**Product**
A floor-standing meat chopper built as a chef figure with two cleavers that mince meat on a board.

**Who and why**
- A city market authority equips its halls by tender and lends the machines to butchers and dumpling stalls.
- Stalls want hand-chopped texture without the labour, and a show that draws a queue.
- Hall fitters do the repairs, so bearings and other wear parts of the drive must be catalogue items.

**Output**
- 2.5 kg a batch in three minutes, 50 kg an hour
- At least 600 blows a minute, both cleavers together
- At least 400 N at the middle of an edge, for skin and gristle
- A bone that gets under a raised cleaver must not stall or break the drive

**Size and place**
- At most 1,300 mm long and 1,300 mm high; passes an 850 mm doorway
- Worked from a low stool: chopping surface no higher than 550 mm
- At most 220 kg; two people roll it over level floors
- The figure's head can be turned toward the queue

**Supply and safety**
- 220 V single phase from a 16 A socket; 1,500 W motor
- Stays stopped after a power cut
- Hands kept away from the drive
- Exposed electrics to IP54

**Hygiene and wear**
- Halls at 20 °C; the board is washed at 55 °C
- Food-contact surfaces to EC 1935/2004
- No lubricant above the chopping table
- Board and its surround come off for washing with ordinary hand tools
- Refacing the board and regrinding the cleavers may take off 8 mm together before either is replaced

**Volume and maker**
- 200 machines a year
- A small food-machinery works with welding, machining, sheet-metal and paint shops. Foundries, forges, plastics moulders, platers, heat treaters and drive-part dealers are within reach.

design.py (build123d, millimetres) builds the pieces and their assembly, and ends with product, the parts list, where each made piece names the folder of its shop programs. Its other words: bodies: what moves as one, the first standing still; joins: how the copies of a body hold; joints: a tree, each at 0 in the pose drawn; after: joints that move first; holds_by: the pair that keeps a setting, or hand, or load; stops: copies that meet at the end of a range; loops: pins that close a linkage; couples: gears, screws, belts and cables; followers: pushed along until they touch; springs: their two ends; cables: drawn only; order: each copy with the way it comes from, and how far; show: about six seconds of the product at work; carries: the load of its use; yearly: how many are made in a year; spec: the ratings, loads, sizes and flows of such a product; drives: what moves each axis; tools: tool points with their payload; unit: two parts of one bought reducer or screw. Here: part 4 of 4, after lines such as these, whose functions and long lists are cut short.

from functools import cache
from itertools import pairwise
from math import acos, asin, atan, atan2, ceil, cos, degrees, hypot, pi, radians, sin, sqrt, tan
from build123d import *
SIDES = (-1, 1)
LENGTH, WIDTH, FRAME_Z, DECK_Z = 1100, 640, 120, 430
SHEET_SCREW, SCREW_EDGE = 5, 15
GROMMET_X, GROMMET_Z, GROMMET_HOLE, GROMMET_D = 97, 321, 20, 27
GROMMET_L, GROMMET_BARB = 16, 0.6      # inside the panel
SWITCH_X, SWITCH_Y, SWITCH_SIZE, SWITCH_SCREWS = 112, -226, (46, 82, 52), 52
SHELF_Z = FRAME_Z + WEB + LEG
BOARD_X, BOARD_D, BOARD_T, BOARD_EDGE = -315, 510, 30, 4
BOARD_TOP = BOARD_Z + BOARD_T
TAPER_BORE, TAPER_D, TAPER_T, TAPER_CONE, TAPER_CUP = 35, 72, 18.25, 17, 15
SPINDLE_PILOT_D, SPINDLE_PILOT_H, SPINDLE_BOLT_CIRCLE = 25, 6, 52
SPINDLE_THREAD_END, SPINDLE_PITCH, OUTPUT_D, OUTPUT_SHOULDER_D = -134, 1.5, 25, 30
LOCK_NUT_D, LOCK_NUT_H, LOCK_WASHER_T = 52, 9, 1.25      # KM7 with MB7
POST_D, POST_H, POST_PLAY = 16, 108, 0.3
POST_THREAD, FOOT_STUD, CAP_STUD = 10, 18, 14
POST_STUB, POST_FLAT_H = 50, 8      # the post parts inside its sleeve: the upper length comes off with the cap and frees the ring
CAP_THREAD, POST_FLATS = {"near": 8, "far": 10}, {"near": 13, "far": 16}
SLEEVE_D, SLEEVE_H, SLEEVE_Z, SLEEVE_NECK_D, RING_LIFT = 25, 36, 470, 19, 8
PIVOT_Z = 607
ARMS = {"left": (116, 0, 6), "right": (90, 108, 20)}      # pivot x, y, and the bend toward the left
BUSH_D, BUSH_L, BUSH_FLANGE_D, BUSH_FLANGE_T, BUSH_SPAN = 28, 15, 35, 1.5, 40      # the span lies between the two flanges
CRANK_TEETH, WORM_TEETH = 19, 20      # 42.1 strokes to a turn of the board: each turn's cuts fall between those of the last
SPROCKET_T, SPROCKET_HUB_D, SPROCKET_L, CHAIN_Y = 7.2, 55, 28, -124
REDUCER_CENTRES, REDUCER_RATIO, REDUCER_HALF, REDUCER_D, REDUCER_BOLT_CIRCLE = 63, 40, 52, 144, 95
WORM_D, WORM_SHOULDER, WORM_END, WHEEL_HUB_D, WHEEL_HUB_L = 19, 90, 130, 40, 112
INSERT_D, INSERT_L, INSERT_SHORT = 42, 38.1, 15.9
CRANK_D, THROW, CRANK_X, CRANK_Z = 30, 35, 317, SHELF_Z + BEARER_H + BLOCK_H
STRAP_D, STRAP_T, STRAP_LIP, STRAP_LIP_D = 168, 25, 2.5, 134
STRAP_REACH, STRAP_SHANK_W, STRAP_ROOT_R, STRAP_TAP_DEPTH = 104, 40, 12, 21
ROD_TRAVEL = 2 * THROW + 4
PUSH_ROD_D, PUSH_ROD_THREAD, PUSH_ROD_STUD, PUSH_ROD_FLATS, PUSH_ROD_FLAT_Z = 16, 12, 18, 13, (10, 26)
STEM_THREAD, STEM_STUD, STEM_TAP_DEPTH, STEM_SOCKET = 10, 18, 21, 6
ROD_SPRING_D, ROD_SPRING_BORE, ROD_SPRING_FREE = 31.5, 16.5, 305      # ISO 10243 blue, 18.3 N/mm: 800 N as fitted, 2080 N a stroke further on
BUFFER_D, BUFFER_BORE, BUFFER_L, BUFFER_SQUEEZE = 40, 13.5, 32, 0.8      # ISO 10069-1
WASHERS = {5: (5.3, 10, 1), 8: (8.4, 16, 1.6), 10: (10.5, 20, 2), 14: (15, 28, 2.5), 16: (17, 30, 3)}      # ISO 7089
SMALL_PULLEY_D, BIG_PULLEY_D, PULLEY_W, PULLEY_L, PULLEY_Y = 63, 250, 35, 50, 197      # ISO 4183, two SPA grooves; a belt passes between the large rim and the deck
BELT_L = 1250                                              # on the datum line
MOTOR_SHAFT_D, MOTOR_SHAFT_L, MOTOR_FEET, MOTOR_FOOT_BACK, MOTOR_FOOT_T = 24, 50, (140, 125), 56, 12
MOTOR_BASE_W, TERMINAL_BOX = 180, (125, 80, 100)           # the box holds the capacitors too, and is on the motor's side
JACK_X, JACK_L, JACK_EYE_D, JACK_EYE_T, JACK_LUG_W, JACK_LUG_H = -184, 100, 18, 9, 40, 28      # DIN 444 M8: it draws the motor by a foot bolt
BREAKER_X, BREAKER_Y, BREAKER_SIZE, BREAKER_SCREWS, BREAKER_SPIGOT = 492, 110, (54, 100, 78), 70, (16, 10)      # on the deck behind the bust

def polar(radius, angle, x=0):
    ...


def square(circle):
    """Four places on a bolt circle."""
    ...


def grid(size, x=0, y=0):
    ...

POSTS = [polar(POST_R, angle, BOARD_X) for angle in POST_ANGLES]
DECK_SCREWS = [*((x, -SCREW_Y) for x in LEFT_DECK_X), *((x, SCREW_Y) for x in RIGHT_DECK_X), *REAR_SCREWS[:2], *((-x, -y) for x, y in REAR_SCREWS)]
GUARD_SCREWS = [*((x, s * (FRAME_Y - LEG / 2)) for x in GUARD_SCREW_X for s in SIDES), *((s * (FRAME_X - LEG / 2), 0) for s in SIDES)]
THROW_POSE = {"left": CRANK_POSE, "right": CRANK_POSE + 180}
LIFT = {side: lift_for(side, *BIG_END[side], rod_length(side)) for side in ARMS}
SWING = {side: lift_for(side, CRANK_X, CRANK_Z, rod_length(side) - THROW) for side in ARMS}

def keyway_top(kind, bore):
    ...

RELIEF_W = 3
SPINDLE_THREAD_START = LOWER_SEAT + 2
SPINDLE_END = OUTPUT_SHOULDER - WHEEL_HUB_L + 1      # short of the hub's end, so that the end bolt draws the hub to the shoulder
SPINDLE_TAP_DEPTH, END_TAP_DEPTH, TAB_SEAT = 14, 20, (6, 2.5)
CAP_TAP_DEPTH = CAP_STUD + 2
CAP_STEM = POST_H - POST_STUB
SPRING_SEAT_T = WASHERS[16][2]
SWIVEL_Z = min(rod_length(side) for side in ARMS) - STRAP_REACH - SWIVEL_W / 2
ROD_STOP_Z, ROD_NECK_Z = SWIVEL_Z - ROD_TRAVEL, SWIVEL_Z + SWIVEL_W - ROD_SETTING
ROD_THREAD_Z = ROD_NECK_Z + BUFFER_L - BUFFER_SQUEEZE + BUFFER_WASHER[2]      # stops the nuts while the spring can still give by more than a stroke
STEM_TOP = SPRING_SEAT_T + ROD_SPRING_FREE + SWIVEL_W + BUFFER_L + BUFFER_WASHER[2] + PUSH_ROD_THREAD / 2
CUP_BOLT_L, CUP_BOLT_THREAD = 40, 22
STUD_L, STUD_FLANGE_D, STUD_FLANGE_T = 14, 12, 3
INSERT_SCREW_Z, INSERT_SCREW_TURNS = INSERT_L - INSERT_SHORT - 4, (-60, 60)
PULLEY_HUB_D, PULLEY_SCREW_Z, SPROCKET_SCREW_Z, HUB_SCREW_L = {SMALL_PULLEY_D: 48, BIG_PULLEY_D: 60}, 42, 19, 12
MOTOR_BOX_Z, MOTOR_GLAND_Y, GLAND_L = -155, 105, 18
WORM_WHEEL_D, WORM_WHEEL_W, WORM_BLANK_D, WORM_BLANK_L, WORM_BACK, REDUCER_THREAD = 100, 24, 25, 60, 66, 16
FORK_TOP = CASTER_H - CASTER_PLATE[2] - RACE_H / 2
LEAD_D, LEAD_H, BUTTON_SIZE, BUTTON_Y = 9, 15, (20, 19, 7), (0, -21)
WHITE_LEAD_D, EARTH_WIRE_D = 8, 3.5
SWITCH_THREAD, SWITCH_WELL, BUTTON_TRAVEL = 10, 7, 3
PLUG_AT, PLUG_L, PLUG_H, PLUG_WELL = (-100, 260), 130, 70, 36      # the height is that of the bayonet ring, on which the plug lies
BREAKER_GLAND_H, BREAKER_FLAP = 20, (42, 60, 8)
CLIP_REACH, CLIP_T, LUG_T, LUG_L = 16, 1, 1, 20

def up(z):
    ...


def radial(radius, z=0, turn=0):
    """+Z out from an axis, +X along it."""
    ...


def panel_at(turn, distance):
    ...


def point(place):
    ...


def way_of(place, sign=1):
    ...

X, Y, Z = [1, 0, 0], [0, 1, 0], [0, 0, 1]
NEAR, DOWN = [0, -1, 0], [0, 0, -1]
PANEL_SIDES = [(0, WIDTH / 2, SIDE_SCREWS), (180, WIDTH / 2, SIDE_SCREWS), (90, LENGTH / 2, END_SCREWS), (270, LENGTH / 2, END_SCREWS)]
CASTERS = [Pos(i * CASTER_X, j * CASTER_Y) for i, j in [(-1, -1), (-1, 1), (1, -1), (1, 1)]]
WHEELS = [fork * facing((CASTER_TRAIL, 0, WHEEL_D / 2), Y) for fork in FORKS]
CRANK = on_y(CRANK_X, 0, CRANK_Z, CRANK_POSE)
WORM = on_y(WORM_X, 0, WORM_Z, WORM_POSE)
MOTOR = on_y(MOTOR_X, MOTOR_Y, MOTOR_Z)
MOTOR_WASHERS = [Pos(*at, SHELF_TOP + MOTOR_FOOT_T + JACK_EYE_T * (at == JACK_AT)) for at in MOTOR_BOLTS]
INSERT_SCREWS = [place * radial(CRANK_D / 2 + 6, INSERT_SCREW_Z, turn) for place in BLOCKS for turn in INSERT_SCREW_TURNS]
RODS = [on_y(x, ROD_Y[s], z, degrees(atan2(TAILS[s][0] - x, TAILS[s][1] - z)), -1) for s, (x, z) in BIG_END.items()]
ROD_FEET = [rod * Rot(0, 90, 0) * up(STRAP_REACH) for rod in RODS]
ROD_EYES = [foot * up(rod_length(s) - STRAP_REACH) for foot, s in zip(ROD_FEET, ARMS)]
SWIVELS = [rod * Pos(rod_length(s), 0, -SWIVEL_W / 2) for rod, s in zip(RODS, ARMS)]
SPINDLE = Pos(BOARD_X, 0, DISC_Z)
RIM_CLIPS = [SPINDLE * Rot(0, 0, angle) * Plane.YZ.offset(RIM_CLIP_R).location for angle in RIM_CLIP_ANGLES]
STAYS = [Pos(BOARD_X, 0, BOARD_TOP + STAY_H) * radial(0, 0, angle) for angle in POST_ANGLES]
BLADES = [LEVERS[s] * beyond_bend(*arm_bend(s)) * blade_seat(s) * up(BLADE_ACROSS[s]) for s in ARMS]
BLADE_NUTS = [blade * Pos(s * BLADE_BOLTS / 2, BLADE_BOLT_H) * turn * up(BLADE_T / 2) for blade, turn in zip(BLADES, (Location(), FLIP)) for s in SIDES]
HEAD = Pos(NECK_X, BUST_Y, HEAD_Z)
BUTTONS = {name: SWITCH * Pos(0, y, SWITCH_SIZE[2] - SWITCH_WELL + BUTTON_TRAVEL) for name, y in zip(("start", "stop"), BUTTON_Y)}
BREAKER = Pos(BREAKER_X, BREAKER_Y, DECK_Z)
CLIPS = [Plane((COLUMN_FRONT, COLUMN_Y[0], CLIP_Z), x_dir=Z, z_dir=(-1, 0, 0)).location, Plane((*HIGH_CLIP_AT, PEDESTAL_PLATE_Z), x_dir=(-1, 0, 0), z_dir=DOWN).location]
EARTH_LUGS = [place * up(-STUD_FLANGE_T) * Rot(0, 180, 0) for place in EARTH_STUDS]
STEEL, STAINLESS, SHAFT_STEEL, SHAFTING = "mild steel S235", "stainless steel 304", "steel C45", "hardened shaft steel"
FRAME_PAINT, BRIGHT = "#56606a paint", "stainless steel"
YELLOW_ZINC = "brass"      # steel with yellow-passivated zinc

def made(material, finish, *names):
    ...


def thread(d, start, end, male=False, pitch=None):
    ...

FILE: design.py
def unit(name, finish, grams, **more):
    return {"bought": name, "finish": finish, "grams": grams, **more}


def hub_thread(kind, bore, hub_d, z):
    return [thread(8, (hub_d / 2, 0, z), (keyway_top(kind, bore), 0, z))]


def cup_square_bolt():
    return unit(f"cup square bolt DIN 603 M8x{CUP_BOLT_L}", "zinc steel", 22, threads=[thread(8, (0, 0, CUP_BOLT_THREAD - CUP_BOLT_L), (0, 0, -CUP_BOLT_L), male=True)])


def collar_screw(length, finish):
    return unit(f"pan head screw with collar DIN 967 M5x{length}, cross recess", finish, round(1.8 + 0.12 * length, 1), material="steel" if finish != BRIGHT else STAINLESS,
                threads=[thread(SHEET_SCREW, (0, 0, 0), (0, 0, -length), male=True)])


def all_of(name, count, first=1):
    return [f"{name}-{k}" for k in range(first, first + count)]


def nth(k, *names):
    return [f"{name}-{k}" for name in names]


def put(copies, way, travel):
    return {"put": [copies] if isinstance(copies, str) else copies, "from": way, "travel": travel}


def put_by(copies, *moves):
    return {"put": [copies] if isinstance(copies, str) else copies, "path": list(moves)}


def group(name, first, *steps):
    return {"group": name, "steps": [{"put": [first] if isinstance(first, str) else first}, *steps]}


def hinge(name, moves, at, axis, on="frame", **more):
    return {"name": name, "type": "hinge", "on": on, "moves": moves, "at": list(at), "axis": list(axis), **more}


def lead(d, finish, *points):
    return {"d": d, "finish": finish, "through": [["frame", list(at), list(way)] for at, way in points]}


CASTER_NAME = "swivel caster, 75 mm polyurethane wheel, plate 95 x 70, 100 kg"
MOTOR_NAME = "single-phase capacitor motor 90L-4 B3, 220 V 1500 W, 1400 rpm, IP55, with fan and side terminal box"
REDUCER_NAME = "worm reducer NRV063, 40:1, input 19, hollow output 25"
SWITCH_NAME = "two-button start and stop switch with no-volt release and 10 A thermal overload trip, two-pole, 250 V 16 A, IP54, with cord grips and earth terminal"
BIG_NAME, TAPER_NAME = "sealed ball bearing 61822-2RS, 110 x 140 x 16", "taper roller bearing 30207, 35 x 72 x 18.25"
BLOCK_NAME = "pillow block ball bearing UCP206, bore 30"

pieces = {
    **made(STEEL, FRAME_PAINT, "Side bottom rail", "End bottom rail", "Upright", "Left top rail", "Right top rail", "End top rail", "Cross member", "Bearer",
           "Column", "Spine", "Tie beam", "Reducer plate", "Motor plate", "Anvil plate", "Pedestal plate", "Spindle plate", "Rider lug", "Jack lug", "Caster pad"),
    **made(STAINLESS, BRIGHT, "Deck", "Rod collar", "Anvil shim", "Spindle collar", "Spindle", "Left panel", "Right panel", "End panel", "Ring", "Long scraper", "Short scraper",
           "Post", "Far post", "Post sleeve", "Far sleeve", "Sleeve boss", "Post cap", "Far cap", "Ring spring", "Pedestal foot", "Pedestal stand", "Pivot boss", "Pivot pin", "Tail boss", "Left arm", "Right arm"),
    **made(SHAFTING, "blackened steel", "Crankshaft"),
    **made(SHAFT_STEEL, "blackened steel", "Eccentric", "Push rod", "Rod stem", "Swivel"),
    **made(STEEL, "blackened steel", "Shaft sleeve", "Long sleeve", "Strap"),
    **made(STEEL, "zinc steel", "Spindle housing", "End washer"),
    **made("galvanised steel DX51D", "zinc steel", "Floor guard"),
    **made(STAINLESS, BRIGHT, "Carrier disc", "Rim clip"),
    **made(STEEL, "#8d8f98 paint", "Left bust rail", "Right bust rail"),
    **made("stainless steel 420", BRIGHT, "Blade"),
    **made("HDPE", "white plastic", "Board"),
    **made("acetal (POM)", "black plastic", "Anvil pad"),
    **made("PA6", "white paint", "Torso"),
    **made("PA6", "#f6e3dc paint", "Head"),
    **made("PVC", "grey plastic", "Neck pin"),
    **made("felt", "white felt", "Neck felt"),
    **made("foam", "black foam", "Neck pad"),

    "Motor": unit(MOTOR_NAME, "#3c6791 paint", 17000),
    "Motor rotor": unit(MOTOR_NAME, "steel", 5000),
    "Reducer": unit(REDUCER_NAME, "#3c6791 paint", 3900, threads=[thread(8, (x, y, -REDUCER_HALF), (x, y, REDUCER_THREAD - REDUCER_HALF)) for x, y in square(REDUCER_BOLT_CIRCLE)]),
    "Reducer worm": unit(REDUCER_NAME, "steel", 600),
    "Reducer wheel": unit(REDUCER_NAME, "bronze", 1700),
    "Motor pulley": unit(f"cast iron V-belt pulley SPA {SMALL_PULLEY_D}, two grooves, bore 24", "blackened steel", 600, threads=hub_thread("long", MOTOR_SHAFT_D, PULLEY_HUB_D[SMALL_PULLEY_D], PULLEY_SCREW_Z)),
    "Crank pulley": unit(f"cast iron V-belt pulley SPA {BIG_PULLEY_D}, two grooves, bore 30", "blackened steel", 5600, threads=hub_thread("long", CRANK_D, PULLEY_HUB_D[BIG_PULLEY_D], PULLEY_SCREW_Z)),
    "Belt": unit(f"cogged wedge belt XPA {BELT_L}", "black rubber", 150, material="rubber"),
    "Crank sprocket": unit(f"chain sprocket 08B-1, {CRANK_TEETH} teeth, bore 30", "steel", 420, threads=hub_thread("short", CRANK_D, SPROCKET_HUB_D, SPROCKET_SCREW_Z)),
    "Worm sprocket": unit(f"chain sprocket 08B-1, {WORM_TEETH} teeth, bore 19", "steel", 550, threads=hub_thread("worm", WORM_D, SPROCKET_HUB_D, SPROCKET_SCREW_Z)),
    "Chain": unit("roller chain 08B-1, 110 links with joining link", "blackened steel", 960),
    "Chain rider": unit("chain rider for 08B-1, polyethylene on a steel sleeve, bore 8", "black plastic", 45),
    "Torque bush": unit("torque arm bush 8 x 22 x 18, rubber on a steel sleeve", "black rubber", 18),
    "Pillow block": unit(BLOCK_NAME, "#2f6b4a paint", 1100),
    "Block insert": unit(BLOCK_NAME, "steel", 200, threads=[thread(6, *((*polar(d / 2, turn), INSERT_SCREW_Z) for d in (INSERT_D, CRANK_D))) for turn in INSERT_SCREW_TURNS]),
    "Big end inner ring": unit(BIG_NAME, "steel", 190),
    "Big end outer ring": unit(BIG_NAME, "steel", 310),
    "Taper cone": unit(TAPER_NAME, "steel", 210),
    "Taper cup": unit(TAPER_NAME, "steel", 120),
    "Flanged bush": unit("flanged plain bush ISO 3547, lead-free PTFE on bronze, 25 x 28 x 16.5", "bronze", 20),
    "Thrust shim": unit("shim ring DIN 988 25 x 35 x 1, stainless, blackened", "blackened steel", 4, material=STAINLESS),
    "Rod spring": unit(f"die spring ISO 10243 blue, 32 x {ROD_SPRING_FREE}, free length {ROD_SPRING_FREE}, 18.3 N/mm", "#2a55a5 paint", 600, material="spring steel"),
    "Rod bush": unit("wrapped plain bush ISO 3547, PTFE-lined, 14 x 16 x 10", "bronze", 4),
    "Buffer": unit(f"polyurethane buffer ISO 10069-1 40 x 13.5 x {BUFFER_L}, 90 Shore A, 1000 N/mm", "#d9a520 plastic", 43, material="TPU"),
    "Buffer washer": unit("extra large washer ISO 7094 M12", "zinc steel", 43),
    "Shaft seal": unit("radial shaft seal DIN 3760 A 70 x 90 x 10", "black rubber", 45, material="rubber NBR"),
    "Spindle nut": unit("bearing lock nut KM7, M35 x 1.5", "steel", 70, threads=[thread(TAPER_BORE, (0, 0, 0), (0, 0, LOCK_NUT_H), pitch=SPINDLE_PITCH)]),
    "Tab washer": unit("tab washer MB7", "steel", 11),
    "Short key": unit("parallel key DIN 6885 A 8 x 7 x 25", "steel", 10),
    "Long key": unit("parallel key DIN 6885 A 8 x 7 x 40", "steel", 17),
    "Worm key": unit("parallel key DIN 6885 A 6 x 6 x 25", "steel", 7),
    "Eccentric snap ring": unit("snap ring for shafts SW 110 x 2.5", "blackened steel", 27, material="spring steel", flexible=True),
    "Strap snap ring": unit("snap ring for bores SB 140 x 2.5", "blackened steel", 34, material="spring steel", flexible=True),
    "Pivot circlip": unit("circlip DIN 471 25 x 1.2, stainless, blackened", "blackened steel", 2, material="stainless spring steel 301", flexible=True),
    "Caster plate": unit(CASTER_NAME, "zinc steel", 260),
    "Braked fork": unit(CASTER_NAME, "#6a3030 paint", 420),
    "Plain fork": unit(CASTER_NAME, "#6a3030 paint", 320),
    "Caster wheel": unit(CASTER_NAME, "#7c2a1c plastic", 170),
    "Breaker box": unit("circuit breaker with earth-leakage trip RCBO C16, 30 mA, 230 V, in a two-module IP65 box with glands and earth terminal", "#d8d8d2 plastic", 450,
                        threads=[thread(4, (0, s * BREAKER_SCREWS / 2, 0), (0, s * BREAKER_SCREWS / 2, SWITCH_THREAD)) for s in SIDES]),
    "Switch box": unit(SWITCH_NAME, "#9b9c9a plastic", 170, threads=[thread(4, (0, s * SWITCH_SCREWS / 2, 0), (0, s * SWITCH_SCREWS / 2, SWITCH_THREAD)) for s in SIDES]),
    "Start button": unit(SWITCH_NAME, "black plastic", 3),
    "Stop button": unit(SWITCH_NAME, "#d8232a plastic", 3),
    "Plug": unit("plug IEC 60309, 16 A, 2P+E, 200-250 V, 6 h, IP67, with bayonet ring", "#2f6cb0 plastic", 180),
    "Grommet": unit("nylon cord grip grommet (strain relief bush) for a 20 hole and an 8 lead, holds 150 N", "black plastic", 5, material="PA6"),
    "Cable clip": unit("nylon cable P-clip 8", "black plastic", 2),
    "Earth lug": unit("earth ring terminal M5, 2.5 mm2", "brass", 2),
    "Earth stud": unit("earth weld stud M5 with large flange, stainless", BRIGHT, 4, material=STAINLESS, threads=[thread(5, (0, 0, -STUD_FLANGE_T), (0, 0, -STUD_L), male=True)]),
    "Earth washer": unit("serrated lock washer DIN 6798 A M5, stainless", BRIGHT, 0.3),
    "Motor bolt": cup_square_bolt(),
    "Torque bolt": cup_square_bolt(),
    "Rider bolt": cup_square_bolt(),
    "Jack screw": unit(f"eye bolt DIN 444 LB M8x{JACK_L}, threaded to the eye", "zinc steel", 45, threads=[thread(8, (0, 0, -JACK_EYE_D), (0, 0, -JACK_L), male=True)]),
    "Panel screw": collar_screw(8, BRIGHT),
    "Guard screw": collar_screw(8, BRIGHT),
    "Deck screw": collar_screw(10, YELLOW_ZINC),
    "Rail screw": collar_screw(16, YELLOW_ZINC),
    "Bust washer": unit("large washer ISO 7093 M5", "zinc steel", 2),
    **{name: {"bought": size} for name, size in {
        "Caster bolt": "ISO4017 M8x12", "Reducer washer": "ISO7089 M8", "Motor washer": "ISO7089 M8", "Motor nut": "ISO7040 M8", "Jack washer": "ISO7089 M8",
        "Jack nut": "ISO7040 M8", "Torque washer": "ISO7089 M8", "Torque nut": "ISO7040 M8", "Rider washer": "ISO7089 M8", "Rider nut": "ISO7040 M8",
        "Insert screw": "ISO4026 M6x6", "Block washer": "ISO7089 M14", "Block bolt": "ISO4017 M14x40", "Hub screw": "ISO4026 M8x12", "Upper rod nut": "ISO4035 M12",
        "Spring seat": "ISO7089 M16", "Rod nut": "ISO4032 M12", "Reducer bolt": "ISO4017 M8x20", "Housing screw": "ISO4762 M8x25", "End bolt": "ISO4017 M10x25",
        "Breaker screw": "ISO7045 M4x10", "Earth nut": "ISO7040 M5", "Clip screw": "ISO7045 M6x10", "Switch screw": "ISO7045 M4x10"}.items()},
    **{name: {"bought": size, "finish": BRIGHT} for name, size in {
        "Disc screw": "ISO10642 M8x20", "Anvil screw": "ISO10642 M6x20", "Rim screw": "ISO4026 M6x30", "Stay": "ROD M8x95", "Stay nut": "ISO4032 M8",
        "Pedestal washer": "ISO7089 M10", "Pedestal bolt": "ISO4017 M10x25", "Pivot washer": "ISO7089 M16", "Pivot nut": "ISO7040 M16", "Blade bolt": "ISO4017 M8x30",
        "Blade washer": "ISO7089 M8", "Blade nut": "ISO7040 M8", "Bust screw": "ISO7045 M5x25"}.items()},
    "Block nut": {"bought": "ISO4032 M14", "finish": "steel"},      # both unplated, and tacked on at three flats
    "Post nut": {"bought": "ISO4032 M10", "finish": "steel"},
}
for name, threads in {
    **{name: [thread(POST_THREAD, (0, 0, -RELIEF_W), (0, 0, -FOOT_STUD), male=True), thread(d, (0, 0, POST_STUB), (0, 0, POST_STUB - CAP_TAP_DEPTH))]
       for name, d in zip(("Post", "Far post"), CAP_THREAD.values())},
    **{name: [thread(d, (0, 0, -CAP_STEM - RELIEF_W), (0, 0, -CAP_STEM - CAP_STUD), male=True)] for name, d in zip(("Post cap", "Far cap"), CAP_THREAD.values())},
    "Push rod": [thread(PUSH_ROD_THREAD, (0, 0, -RELIEF_W), (0, 0, -PUSH_ROD_STUD), male=True), thread(STEM_THREAD, (0, 0, ROD_STOP_Z), (0, 0, ROD_STOP_Z - STEM_TAP_DEPTH))],
    "Rod stem": [thread(STEM_THREAD, (0, 0, ROD_STOP_Z - RELIEF_W), (0, 0, ROD_STOP_Z - STEM_STUD), male=True), thread(PUSH_ROD_THREAD, (0, 0, ROD_THREAD_Z), (0, 0, STEM_TOP), male=True)],
    "Strap": [thread(PUSH_ROD_THREAD, (STRAP_REACH, 0, STRAP_T / 2), (STRAP_REACH - STRAP_TAP_DEPTH, 0, STRAP_T / 2))],
    "Spindle": [thread(TAPER_BORE, (0, 0, SPINDLE_THREAD_END), (0, 0, SPINDLE_THREAD_START), True, SPINDLE_PITCH), thread(10, (0, 0, SPINDLE_END), (0, 0, SPINDLE_END + END_TAP_DEPTH)),
                *(thread(8, (x, y, 0), (x, y, -SPINDLE_TAP_DEPTH)) for x, y in square(SPINDLE_BOLT_CIRCLE))],
}.items():
    pieces[name]["threads"] = threads

FORK_NAMES = [*all_of("Braked fork", 2), *all_of("Plain fork", 2)]
ARM_NAMES = ["Left arm-1", "Right arm-1"]
TOP_RAILS = ["Left top rail-1", "Right top rail-1"]
SCRAPER_NAMES, SLEEVE_NAMES = ["Long scraper-1", "Short scraper-1"], ["Post sleeve-1", "Far sleeve-1"]
DECK_COLLARS = ["Rod collar-1", "Spindle collar-1"]
PAIR = (1, 2)


def two(name, k):
    """The two copies that belong to side k, or to journal k: the pivots are 1 and 2, the swivels 3 and 4."""
    return all_of(name, 2, 2 * k - 1)


bodies = {
    "frame": ["Side bottom rail-1"],
    "rotor": ["Motor rotor-1", "Long key-2", "Motor pulley-1", "Hub screw-3"],
    "crank": ["Crankshaft-1", "Long key-1", "Crank pulley-1", "Crank sprocket-1", *all_of("Short key", 3), *all_of("Insert screw", 4),
              *(c for k in PAIR for c in nth(k, "Eccentric", "Shaft sleeve", "Long sleeve", "Big end inner ring", "Eccentric snap ring", "Block insert", "Hub screw"))],
    **{f"{s} strap": nth(k, "Strap", "Big end outer ring", "Strap snap ring", "Push rod", "Rod stem", "Spring seat", "Buffer", "Buffer washer", "Rod nut", "Upper rod nut") for k, s in zip(PAIR, ARMS)},
    **{f"{s} swivel": [*nth(k, "Swivel", "Rod bush"), *nth(k + 2, "Thrust shim", "Pivot circlip")] for k, s in zip(PAIR, ARMS)},
    **{f"{s} arm": [name, *nth(k, "Blade", "Pivot pin", "Pivot washer", "Pivot nut", "Thrust shim", "Pivot circlip", "Tail boss"), *two("Flanged bush", k + 2),
                    *(c for piece in ("Blade bolt", "Blade washer", "Blade nut") for c in two(piece, k))] for k, s, name in zip(PAIR, ARMS, ARM_NAMES)},
    "worm": ["Reducer worm-1", "Worm key-1", "Worm sprocket-1", "Hub screw-4"],
    "board": ["Spindle-1", "Reducer wheel-1", "Long key-3", "Tab washer-1", "Spindle nut-1", "End washer-1", "End bolt-1", "Carrier disc-1", "Board-1",
              *all_of("Taper cone", 2), *all_of("Disc screw", 4), *all_of("Rim clip", 3), *all_of("Rim screw", 3)],
    "ring": ["Ring-1", *SCRAPER_NAMES, *all_of("Stay", 2), *all_of("Stay nut", 6), *all_of("Sleeve boss", 2), *SLEEVE_NAMES],
    "head": ["Head-1", "Neck pin-1", "Neck pad-1"],
    **{f"{name} button": [f"{name.capitalize()} button-1"] for name in BUTTONS},
    **{f"fork {k}": [name] for k, name in enumerate(FORK_NAMES, 1)},
    **{f"wheel {k}": [f"Caster wheel-{k}"] for k in range(1, 5)},
}

# The frame is MIG welded in a jig and dressed flush under the panels; the stainless pieces are TIG welded
CORNER_RAILS = [(1, 2), (1, 1), (2, 1), (2, 2)]      # the side rail and the end rail that meet at each upright
welds = [
    *(pair for k, (s, e) in enumerate(CORNER_RAILS, 1) for pair in (
        (f"Side bottom rail-{s}", f"End bottom rail-{e}"), (TOP_RAILS[s - 1], f"End top rail-{e}"), (f"Upright-{k}", f"Side bottom rail-{s}"),
        (f"Upright-{k}", f"End bottom rail-{e}"), (f"Upright-{k}", TOP_RAILS[s - 1]), (f"Upright-{k}", f"End top rail-{e}"))),
    *((member, rail) for member in all_of("Cross member", 3) for rail in all_of("Side bottom rail", 2)),
    *((member, rail) for member in ("Cross member-4", "Tie beam-1") for rail in TOP_RAILS),
    *((piece, member) for piece, first in (("Motor plate-1", 1), ("Bearer-1", 2), ("Bearer-2", 2)) for member in all_of("Cross member", 2, first)),
    *((f"Column-{k}", piece) for k in PAIR for piece in ("Cross member-2", *nth(k, "Bearer", "Spine"), "Pedestal plate-1")),
    *((f"Spine-{k}", piece) for k in PAIR for piece in ("Tie beam-1", "Anvil plate-1", "Pedestal plate-1")),
    ("Spindle plate-1", "Cross member-4"), ("Spindle plate-1", "Tie beam-1"), ("Anvil plate-1", "Tie beam-1"), ("Jack lug-1", "Motor plate-1"), ("Rider lug-1", "Bearer-1"),
    *zip(all_of("Earth stud", 3), ("End top rail-1", "Deck-1", "Left panel-1")),      # stud welded; the frame's is masked from the paint
    *((f"Caster pad-{k}", rail) for k, (s, e) in enumerate([(1, 2), (2, 2), (1, 1), (2, 1)], 1) for rail in (f"Side bottom rail-{s}", f"End bottom rail-{e}")),
    *((nut, f"Bearer-{k}") for k in PAIR for nut in two("Block nut", k)), *((f"Post nut-{k}", rail) for k, rail in zip(PAIR, TOP_RAILS)),
    *((piece, "Deck-1") for piece in DECK_COLLARS), *((clip, "Carrier disc-1") for clip in all_of("Rim clip", 3)),
    *(nth(k, *pair) for k in PAIR for pair in (("Pedestal stand", "Pedestal foot"), ("Pivot boss", "Pedestal stand"))), *zip(all_of("Sleeve boss", 2), SLEEVE_NAMES),
    *zip(all_of("Tail boss", 2), ARM_NAMES),
]
presses = [
    *(nth(k, *pair) for k in PAIR for pair in (("Big end inner ring", "Eccentric"), ("Big end outer ring", "Strap"), ("Rod bush", "Swivel"))),
    ("Torque bush-1", "Reducer plate-1"),
    *((piece, "Spindle housing-1") for piece in (*all_of("Taper cup", 2), "Shaft seal-1")), ("Taper cone-1", "Spindle-1"),
    *((bush, boss) for k, boss in enumerate([*all_of("Pivot boss", 2), *all_of("Tail boss", 2)], 1) for bush in two("Flanged bush", k)),
]
# Retaining compound keeps the eccentrics from fretting on their keys. Every screw without a lock nut, jam nut or tab washer
# goes in with medium thread locker, but for the post caps, which are done up by hand; no join is listed for these
glued = [*((f"Eccentric-{k}", "Crankshaft-1") for k in PAIR), ("Neck pin-1", "Head-1"), ("Neck pad-1", "Neck pin-1"), ("Neck felt-1", "Torso-1")]
snaps = [*(nth(k, *pair) for k in PAIR for pair in (("Eccentric snap ring", "Eccentric"), ("Strap snap ring", "Strap"), ("Pivot circlip", "Pivot pin"))),
         *((f"Pivot circlip-{k + 2}", f"Swivel-{k}") for k in PAIR), ("Grommet-1", "Left panel-1")]


def scaled(way, length):
    return [v * length for v in way]


order = [
    {"put": ["Side bottom rail-1"]}, put("End bottom rail-1", Z, 60), put("End bottom rail-2", Z, 60), put("Side bottom rail-2", Y, 60),
    put(all_of("Caster pad", 4), DOWN, 30), put(all_of("Cross member", 3), Z, 60), put(all_of("Column", 2), Z, 30),
    *(step for k, s in zip(PAIR, SIDES) for step in (group(f"bearer {k}", f"Bearer-{k}", put(two("Block nut", k), [0, s, 0], 60)), put(f"@bearer {k}", Z, 260))),
    put("Motor plate-1", Z, 260), put(["Jack lug-1", "Rider lug-1"], Z, 260), put(all_of("Upright", 4), Z, 260),
    group("top frame", "Left top rail-1", put("End top rail-1", Z, 60), put("End top rail-2", Z, 60), put("Right top rail-1", Y, 60), put(["Cross member-4", "Tie beam-1"], DOWN, 80),
          put("Spindle plate-1", Z, 60), put(all_of("Post nut", 2), DOWN, 60), put("Earth stud-1", DOWN, 60)),
    put("@top frame", Z, 80), put(all_of("Spine", 2), Z, 60), put(["Pedestal plate-1", "Anvil plate-1"], Z, 30),
    *(put_by(name, [-60, 0, 0], [0, 0, 60]) for name in nth(1, "Earth lug", "Earth washer", "Earth nut")),

    group("reducer", ["Reducer-1", "Reducer worm-1", "Reducer wheel-1"], put("Worm key-1", way_of(WORM * radial(0)), 150), put("Worm sprocket-1", NEAR, 60),
          put("Hub screw-4", way_of(WORM * radial(0)), 150), put("Reducer plate-1", DOWN, 30), put("Torque bush-1", DOWN, 30),
          put(all_of("Reducer washer", 4), DOWN, 30), put(all_of("Reducer bolt", 4), DOWN, 40)),
    put_by("@reducer", [0, 0, 8], [0, -500, 0]),
    group("spindle shaft", "Spindle-1", put("Taper cone-1", DOWN, 270)),
    group("spindle", "Spindle housing-1", put("Taper cup-1", Z, 60), put("Taper cup-2", DOWN, 40), put("Shaft seal-1", Z, 30), put("@spindle shaft", Z, 290),
          put("Taper cone-2", DOWN, 190), put("Tab washer-1", DOWN, 170), put("Spindle nut-1", DOWN, 170), put("Long key-3", X, 80)),
    put("@spindle", Z, 290), put(all_of("Housing screw", 4), Z, 60),
    put("End washer-1", DOWN, 90), put("End bolt-1", DOWN, 110), put("Torque bolt-1", DOWN, 110),      # now that the spindle has centred the reducer
    *(put_by(name, [0, 0, 20], [0, 260, 0]) for name in nth(1, "Torque washer", "Torque nut")),

    *(group(f"big end {k}", f"Strap-{k}", *(put(piece, way_of(place), 30) for piece in nth(k, "Push rod", "Rod stem")),
            put(nth(k, "Big end inner ring", "Big end outer ring"), NEAR, 40), put(f"Strap snap ring-{k}", NEAR, 30), put(f"Eccentric-{k}", NEAR, 40), put(f"Eccentric snap ring-{k}", Y, 20)) for k, place in zip(PAIR, ROD_FEET)),

    group("crank", "Crankshaft-1", put("Long sleeve-1", Y, 270), put("Shaft sleeve-2", Y, 220),
          put("Short key-2", way_of(CRANK * radial(0)), 30), put("Short key-3", way_of(CRANK * radial(0), -1), 30),
          put("@big end 1", NEAR, 180), put("@big end 2", Y, 190), put("Shaft sleeve-1", NEAR, 150), put("Long sleeve-2", Y, 160),
          put(nth(1, "Pillow block", "Block insert"), NEAR, 120), put(nth(2, "Pillow block", "Block insert"), Y, 120),
          *(put(f"Insert screw-{k}", way_of(place), 330) for k, place in enumerate(INSERT_SCREWS, 1)),
          put(["Short key-1", "Long key-1"], way_of(CRANK * radial(0)), 150), put("Crank sprocket-1", NEAR, 50), put("Crank pulley-1", Y, 70),
          put(all_of("Hub screw", 2), way_of(CRANK * radial(0)), 150)),
    put("@crank", Z, 320), put(all_of("Block washer", 4), Z, 360), put(all_of("Block bolt", 4), Z, 400),
    put_by("Rider bolt-1", [0, 44, 0], [0, 0, 380]), *(put(name, NEAR, 230) for name in nth(1, "Chain rider", "Rider washer", "Rider nut")),
    *(put_by(name, scaled(way_of(place), out), [0, -310, 0]) for k, place, out in zip(PAIR, CLIPS, (14, 40)) for name in nth(k, "Cable clip", "Clip screw")),

    group("motor", ["Motor-1", "Motor rotor-1"], put("Long key-2", Z, 130), put("Motor pulley-1", Y, 70), put("Hub screw-3", Z, 130)),
    put_by("@motor", [-20, 0, 0], [0, 450, 0]), put_by("Jack screw-1", [0, 0, 17], [0, 220, 0]), put(all_of("Motor bolt", 4), DOWN, 100),
    *(put_by(f"Motor {piece}-{k}", [0, 0, SHELF_Z + CUP_BOLT_L + 0.5 - place.position.Z - under], [s * 35, 0, 0], [0, 330 * j, 0])
      for piece, under in (("washer", 0), ("nut", WASHERS[8][2])) for k, (place, (s, j)) in enumerate(zip(MOTOR_WASHERS, grid((2, 2))), 1)),
    *(put_by(name, [-45, 0, 0], [0, 220, 0]) for name in nth(1, "Jack washer", "Jack nut")),
    {"put": ["Chain-1"], "in_place": "threaded"},
    *({"put": [belt], "in_place": "wound"} for belt in all_of("Belt", 2)),      # endless: laid on with the motor slid in, then jacked tight
    put("Floor guard-1", DOWN, 30), put(all_of("Guard screw", len(GUARD_SCREWS)), DOWN, 30),
    *(put([f"Caster plate-{k}", fork, f"Caster wheel-{k}"], DOWN, 30) for k, fork in enumerate(FORK_NAMES, 1)), put(all_of("Caster bolt", 16), DOWN, 120),

    group("left panel", "Left panel-1", *(put(name, Y, 60) for name in nth(3, "Earth stud", "Earth lug", "Earth washer", "Earth nut"))),
    *(put(name, way_of(panel_at(turn, 0), -1), 60) for name, (turn, _, _) in zip(["@left panel", "Right panel-1", *all_of("End panel", 2)], PANEL_SIDES)),
    *(put(all_of("Panel screw", len(screws), 1 + sum(len(p[2]) for p in PANEL_SIDES[:k])), way_of(panel_at(turn, 0), -1), 30) for k, (turn, _, screws) in enumerate(PANEL_SIDES)),
    put("Grommet-1", NEAR, 30),
    group("deck", "Deck-1", put(DECK_COLLARS, Z, 30), *(put(name, DOWN, 30) for name in nth(2, "Earth stud", "Earth lug", "Earth washer", "Earth nut")),
          put(["Switch box-1", "Start button-1", "Stop button-1"], Z, 30), put("Breaker box-1", Z, 70), put([*all_of("Switch screw", 2), *all_of("Breaker screw", 2)], DOWN, 30)),
    put("@deck", Z, 420), put(all_of("Deck screw", len(DECK_SCREWS)), Z, 200),
    put("Anvil shim-1", Z, 200), put("Anvil pad-1", Z, 200), put(all_of("Anvil screw", 2), Z, 220),

    group("disc", "Carrier disc-1", put(all_of("Rim clip", 3), Z, 30), *(put(f"Rim screw-{k}", way_of(place), 30) for k, place in enumerate(RIM_CLIPS, 1))),
    put("@disc", Z, 200), put(all_of("Disc screw", 4), Z, 200), put("Board-1", Z, 200), put(["Post-1", "Far post-1"], Z, 220),
    *(group(f"stay {k}", SLEEVE_NAMES[k - 1], put(f"Sleeve boss-{k}", way_of(place, -1), 30), put(f"Stay-{k}", way_of(place, -1), 40),
            put(f"Stay nut-{3 * k - 2}", way_of(place, -1), 90), put(f"Stay nut-{3 * k - 1}", way_of(place, -1), 40)) for k, place in zip(PAIR, STAYS)),
    group("ring", "Ring-1", *(step for k, place, scraper_name in zip(PAIR, STAYS, SCRAPER_NAMES) for step in (
        put(f"@stay {k}", way_of(place), 40), put_by(scraper_name, scaled(way_of(place), -20), [0, 0, 120]), put_by(f"Stay nut-{3 * k}", scaled(way_of(place), -10), [0, 0, 120])))),
    put("@ring", Z, 200), put(all_of("Ring spring", 2), Z, 150), put(["Post cap-1", "Far cap-1"], Z, 180),

    # Each arm comes down with its pedestal, its swivel over the rod's stem; the rod's nut then winds the spring down and sets the edge onto the board
    *(step for k, name, rod, blade in zip(PAIR, ARM_NAMES, ROD_FEET, BLADE_NUTS[::2]) for step in (
        group(f"swivel {k}", f"Swivel-{k}", put(f"Rod bush-{k}", way_of(rod), 40)),
        group(f"arm {k}", name, put(f"Tail boss-{k}", Y, 30), put(two("Flanged bush", k + 2)[0], NEAR, 30), put(two("Flanged bush", k + 2)[1], Y, 30),
              put(f"@swivel {k}", NEAR, 70), *(put(ring, Y, 20) for ring in nth(k + 2, "Thrust shim", "Pivot circlip")),
              put(f"Pivot pin-{k}", NEAR, 60), put(f"Pivot washer-{k}", Y, 60), put(f"Pivot nut-{k}", Y, 60),
              put(two("Blade bolt", k), way_of(blade, -1), 100), put(f"Blade-{k}", way_of(blade), 100), put(two("Blade washer", k), way_of(blade), 100),
              put(two("Blade nut", k), way_of(blade), 100)),
        group(f"pedestal {k}", f"Pedestal foot-{k}", put(f"Pedestal stand-{k}", Z, 30), put(f"Pivot boss-{k}", Z, 40),
              put(two("Flanged bush", k)[0], Y, 60), put(two("Flanged bush", k)[1], NEAR, 60), put(f"@arm {k}", Y, 160),
              *(put(ring, NEAR, 40) for ring in nth(k, "Thrust shim", "Pivot circlip")), put(two("Pedestal washer", k), Z, 30)),
        *(put(piece, way_of(rod), STEM_TOP + 10) for piece in nth(k, "Spring seat", "Rod spring")),
        put_by(f"@pedestal {k}", scaled(way_of(rod), 130), [0, 15, 0], [0, 0, 260]),
        put_by(two("Pedestal bolt", k), [0, 0, 30], [-50, 0, 0], [0, 400 * SIDES[k - 1], 0]),
        *(put(piece, way_of(rod), 100) for piece in nth(k, "Buffer", "Buffer washer", "Rod nut", "Upper rod nut")))),

    group("neck", "Neck pin-1", put("Neck pad-1", Z, 20)),
    group("bust", "Torso-1", put("Neck felt-1", Z, 20), put("Head-1", Z, 30), put("@neck", DOWN, 470), put("Left bust rail-1", NEAR, 30), put("Right bust rail-1", Y, 30),
          *(put_by(two(piece, k), [0, -s * 45, 0], [0, 0, -60]) for piece in ("Bust washer", "Bust screw") for k, s in zip(PAIR, SIDES))),
    put("@bust", Z, 400), put(all_of("Rail screw", 4), Z, 750), put("Plug-1", Y, 150),
]

# Supply: 220 V, one phase, 9.5 A at full load, from a 16 A socket.
#   Orange lead, 3 x 1.5 mm2: plug to the breaker (16 A, 30 mA) on the deck, and on to the two-pole switch. The breaker comes first, so it guards
#   switch and leads too, and when it trips the switch drops out: the motor starts again only by the black button. The red button, a power cut
#   and the overload trip drop the switch out alike.
#   White lead, 3 x 1.5 mm2: switch, through the grommet, which grips it, and two clips, to the motor's terminal box; the fan is on the motor's shaft.
#   It crosses 100 over the chain, and its bight behind the grommet lets the panel draw out.
#   Green and yellow wires, 2.5 mm2: the breaker box's earth terminal to a stud each on frame, deck and left panel. There is no brake, encoder or sensor.
SWITCH_END, LEAD_Z = SWITCH_SIZE[1] / 2 - 2, DECK_Z + LEAD_H
BREAKER_GLANDS = [point(BREAKER * Pos(0, s * (BREAKER_SIZE[1] / 2 + GLAND_L), BREAKER_GLAND_H)) for s in SIDES]
IN_CLIPS = [(point(place * Pos(CLIP_REACH, s * 12, WHITE_LEAD_D / 2 + CLIP_T)), Y) for place in CLIPS[::-1] for s in SIDES]
EARTH_ENDS = [point(BREAKER * Pos(*polar(EARTH_WIRE_D, turn), -BREAKER_SPIGOT[1])) for turn in (90, 210, 330)]
LUG_ENDS = [point(place * Pos(LUG_L, 0, 2.5)) for place in EARTH_LUGS]
cables = [
    lead(LEAD_D, "#f0441a plastic", ((*PLUG_AT, PLUG_H / 2), X), ((100, 300, 6), (1, 0.3, 0)), ((370, 350, 6), X), ((470, 356, 130), (0.2, 0, 1)), ((488, 352, 400), Z),
         ((494, 285, 484), NEAR), (BREAKER_GLANDS[1], NEAR)),
    lead(LEAD_D, "#f0441a plastic", (BREAKER_GLANDS[0], NEAR), ((462, -102, 486), (-0.5, -0.8, 0)), ((396, -150, 462), (-1, -0.3, -0.3)),
         ((285, -161, 438), (-1, 0, 0)), ((150, -149, 441), (-1, 0, 0)), ((SWITCH_X, SWITCH_Y + SWITCH_END, LEAD_Z), NEAR)),
    lead(WHITE_LEAD_D, "white plastic", ((SWITCH_X, SWITCH_Y - SWITCH_END, LEAD_Z), NEAR), ((113, -318, 443), (0, -1, -0.25)), ((112, -359, 392), (-0.1, 0, -1)),
         ((103, -356, 352), (-0.2, 0.3, -1)), ((GROMMET_X, -WIDTH / 2 - 3, GROMMET_Z), Y), ((GROMMET_X, GROMMET_L - WIDTH / 2, GROMMET_Z), Y), ((132, -258, 342), (0.5, 0.7, 0.7)),
         ((104, -212, 398), (-0.9, 0.6, 0.5)), *IN_CLIPS, ((56, 10, 358), Y), (point(MOTOR * Pos(TERMINAL_BOX[1] / 2 + GLAND_L, MOTOR_GLAND_Y, MOTOR_BOX_Z)), DOWN)),
    lead(EARTH_WIRE_D, "#9ac023 plastic", (EARTH_ENDS[0], DOWN), ((515, 140, 392), (1, 1, 0)), (LUG_ENDS[0], Y)),
    lead(EARTH_WIRE_D, "#9ac023 plastic", (EARTH_ENDS[1], DOWN), ((480, 80, 396), NEAR), (LUG_ENDS[1], NEAR)),
    lead(EARTH_WIRE_D, "#9ac023 plastic", (EARTH_ENDS[2], DOWN), ((505, 60, 380), NEAR), ((515, -120, 320), NEAR), ((515, -285, 350), NEAR), (LUG_ENDS[2], (-1, 0, 0))),
]

MOTOR_TORQUE, MOTOR_RPM, BELT_RATIO = 10.2, 1400, BIG_PULLEY_D / SMALL_PULLEY_D
CRANK_TORQUE = round(0.95 * MOTOR_TORQUE * BELT_RATIO)
BONE_FORCE = 1550      # at the middle of an edge, with the rod's spring squeezed by the whole stroke

product = {
    "name": "Chef-figure twin-cleaver meat chopper",
    "yearly": 200,
    "pieces": pieces,
    "bodies": bodies,
    "joins": [[*pair, kind] for pairs, kind in ((welds, "weld"), (presses, "press"), (snaps, "snap"), (glued, "glue"), ([("Board-1", "Carrier disc-1")], "rests")) for pair in pairs],
    "joints": [
        hinge("crank", "crank", point(CRANK), Y),
        hinge("motor", "rotor", point(MOTOR), Y),
        *(hinge(f"{s} big end", f"{s} strap", point(place), Y, on="crank") for s, place in zip(ARMS, RODS)),
        *({"name": f"{s} relief", "type": "slide", "on": f"{s} strap", "moves": f"{s} swivel", "at": point(place), "axis": way_of(place, -1),
           "range": [0, ROD_TRAVEL], "after": {"crank": 360 - THROW_POSE[s]}} for s, place in zip(ARMS, ROD_EYES)),
        *(hinge(f"{s} arm", f"{s} arm", (x, y, PIVOT_Z), Y, range=[-LIFT[s], SWING[s] - LIFT[s]]) for s, (x, y, bend) in ARMS.items()),
        hinge("worm", "worm", point(WORM), Y),
        hinge("board", "board", point(SPINDLE), Z),
        {"name": "ring", "type": "slide", "on": "frame", "moves": "ring", "at": [*POSTS[0], SLEEVE_Z], "axis": Z, "range": [0, RING_LIFT]},
        hinge("head", "head", point(HEAD), Z, holds_by=["Neck pad-1", "Torso-1"]),
        *({"name": name, "type": "slide", "on": "frame", "moves": f"{name} button", "at": point(place), "axis": DOWN, "range": [0, BUTTON_TRAVEL],
           "holds_by": [f"{name.capitalize()} button-1", "Switch box-1"]} for name, place in BUTTONS.items()),      # a spring inside the switch returns each
        *(hinge(f"swivel {k}", f"fork {k}", point(place * up(FORK_TOP)), Z) for k, place in enumerate(CASTERS, 1)),
        *(hinge(f"wheel {k}", f"wheel {k}", point(place), way_of(place), on=f"fork {k}") for k, place in enumerate(WHEELS, 1)),
    ],
    "loops": [{"between": [f"{s} swivel", f"{s} arm"], "at": point(place * up(-BUSH_SPAN / 2)), "axis": Y} for s, place in zip(ARMS, SWIVELS)],
    "couples": [
        {"follows": "motor", "drive": "crank", "between": ["Motor pulley-1", "Crank pulley-1"], "belt": "Belt-1"},      # both belts drive
        {"follows": "worm", "drive": "crank", "between": ["Worm sprocket-1", "Crank sprocket-1"], "belt": "Chain-1"},
        {"follows": "board", "drive": "worm", "ratio": -1 / REDUCER_RATIO, "between": ["Reducer wheel-1", "Reducer worm-1"], "unit": True},
    ],
    "followers": [{"joint": f"{s} relief", "between": nth(k, "Swivel", "Buffer"), "toward": -1} for k, s in zip(PAIR, ARMS)],
    "stops": [{"joint": "ring", "at": 0, "between": ["Ring-1", "Board-1"]}, {"joint": "ring", "at": RING_LIFT, "between": ["Post sleeve-1", "Post cap-1"]},
              *({"joint": f"{s} relief", "at": at, "between": nth(k, "Swivel", piece)} for k, s in zip(PAIR, ARMS) for piece, at in (("Buffer", 0), ("Push rod", ROD_TRAVEL))),
              *({"joint": name, "at": BUTTON_TRAVEL, "between": [f"{name.capitalize()} button-1", "Switch box-1"]} for name in BUTTONS)],
    "springs": [*({"copy": f"Ring spring-{k}", "from": ["frame", [x, y, DECK_Z + POST_H]], "to": ["ring", [x, y, SLEEVE_Z + SLEEVE_H]]} for k, (x, y) in zip(PAIR, POSTS)),
                *({"copy": f"Rod spring-{k}", "from": [f"{s} strap", point(place * up(SPRING_SEAT_T))], "to": [f"{s} swivel", point(place * up(SWIVEL_Z))]}
                  for k, s, place in zip(PAIR, ARMS, ROD_FEET))],
    "drives": [{"joint": "crank", "by": ["Motor-1", "Motor rotor-1"], "rated": CRANK_TORQUE, "peak": round(1.5 * CRANK_TORQUE), "speed": round(6 * MOTOR_RPM / BELT_RATIO), "brake": False}],
    "tools": [*({"on": f"Blade-{k}", "at": point(place), "payload_kg": 0} for k, place in zip(PAIR, BLADES)), {"on": "Board-1", "at": [BOARD_X, 0, BOARD_TOP], "payload_kg": 2.5}],
    "carries": [{"on": ["Board-1"], "newtons": BONE_FORCE}],
    "cables": cables,
    "order": order,
    "show": [{"move": {"crank": 720, "head": 30}, "seconds": 2, "steady": True}, {"move": {"crank": 1440, "head": -30}, "seconds": 2, "steady": True},
             {"move": {"crank": 2160, "head": 0}, "seconds": 2, "steady": True}],
    "spec": {"grams": 180000, "size": [LENGTH, None, None], "volts": 220, "watts": 1500,
             "loads": [{"joint": "crank", "newton_metres": CRANK_TORQUE}, {"joint": "board", "newton_metres": 60},
                       *({"on": f"Blade-{k}", "newtons": BONE_FORCE, "way": Z, "at": point(place)} for k, place in zip(PAIR, BLADES))]},
}
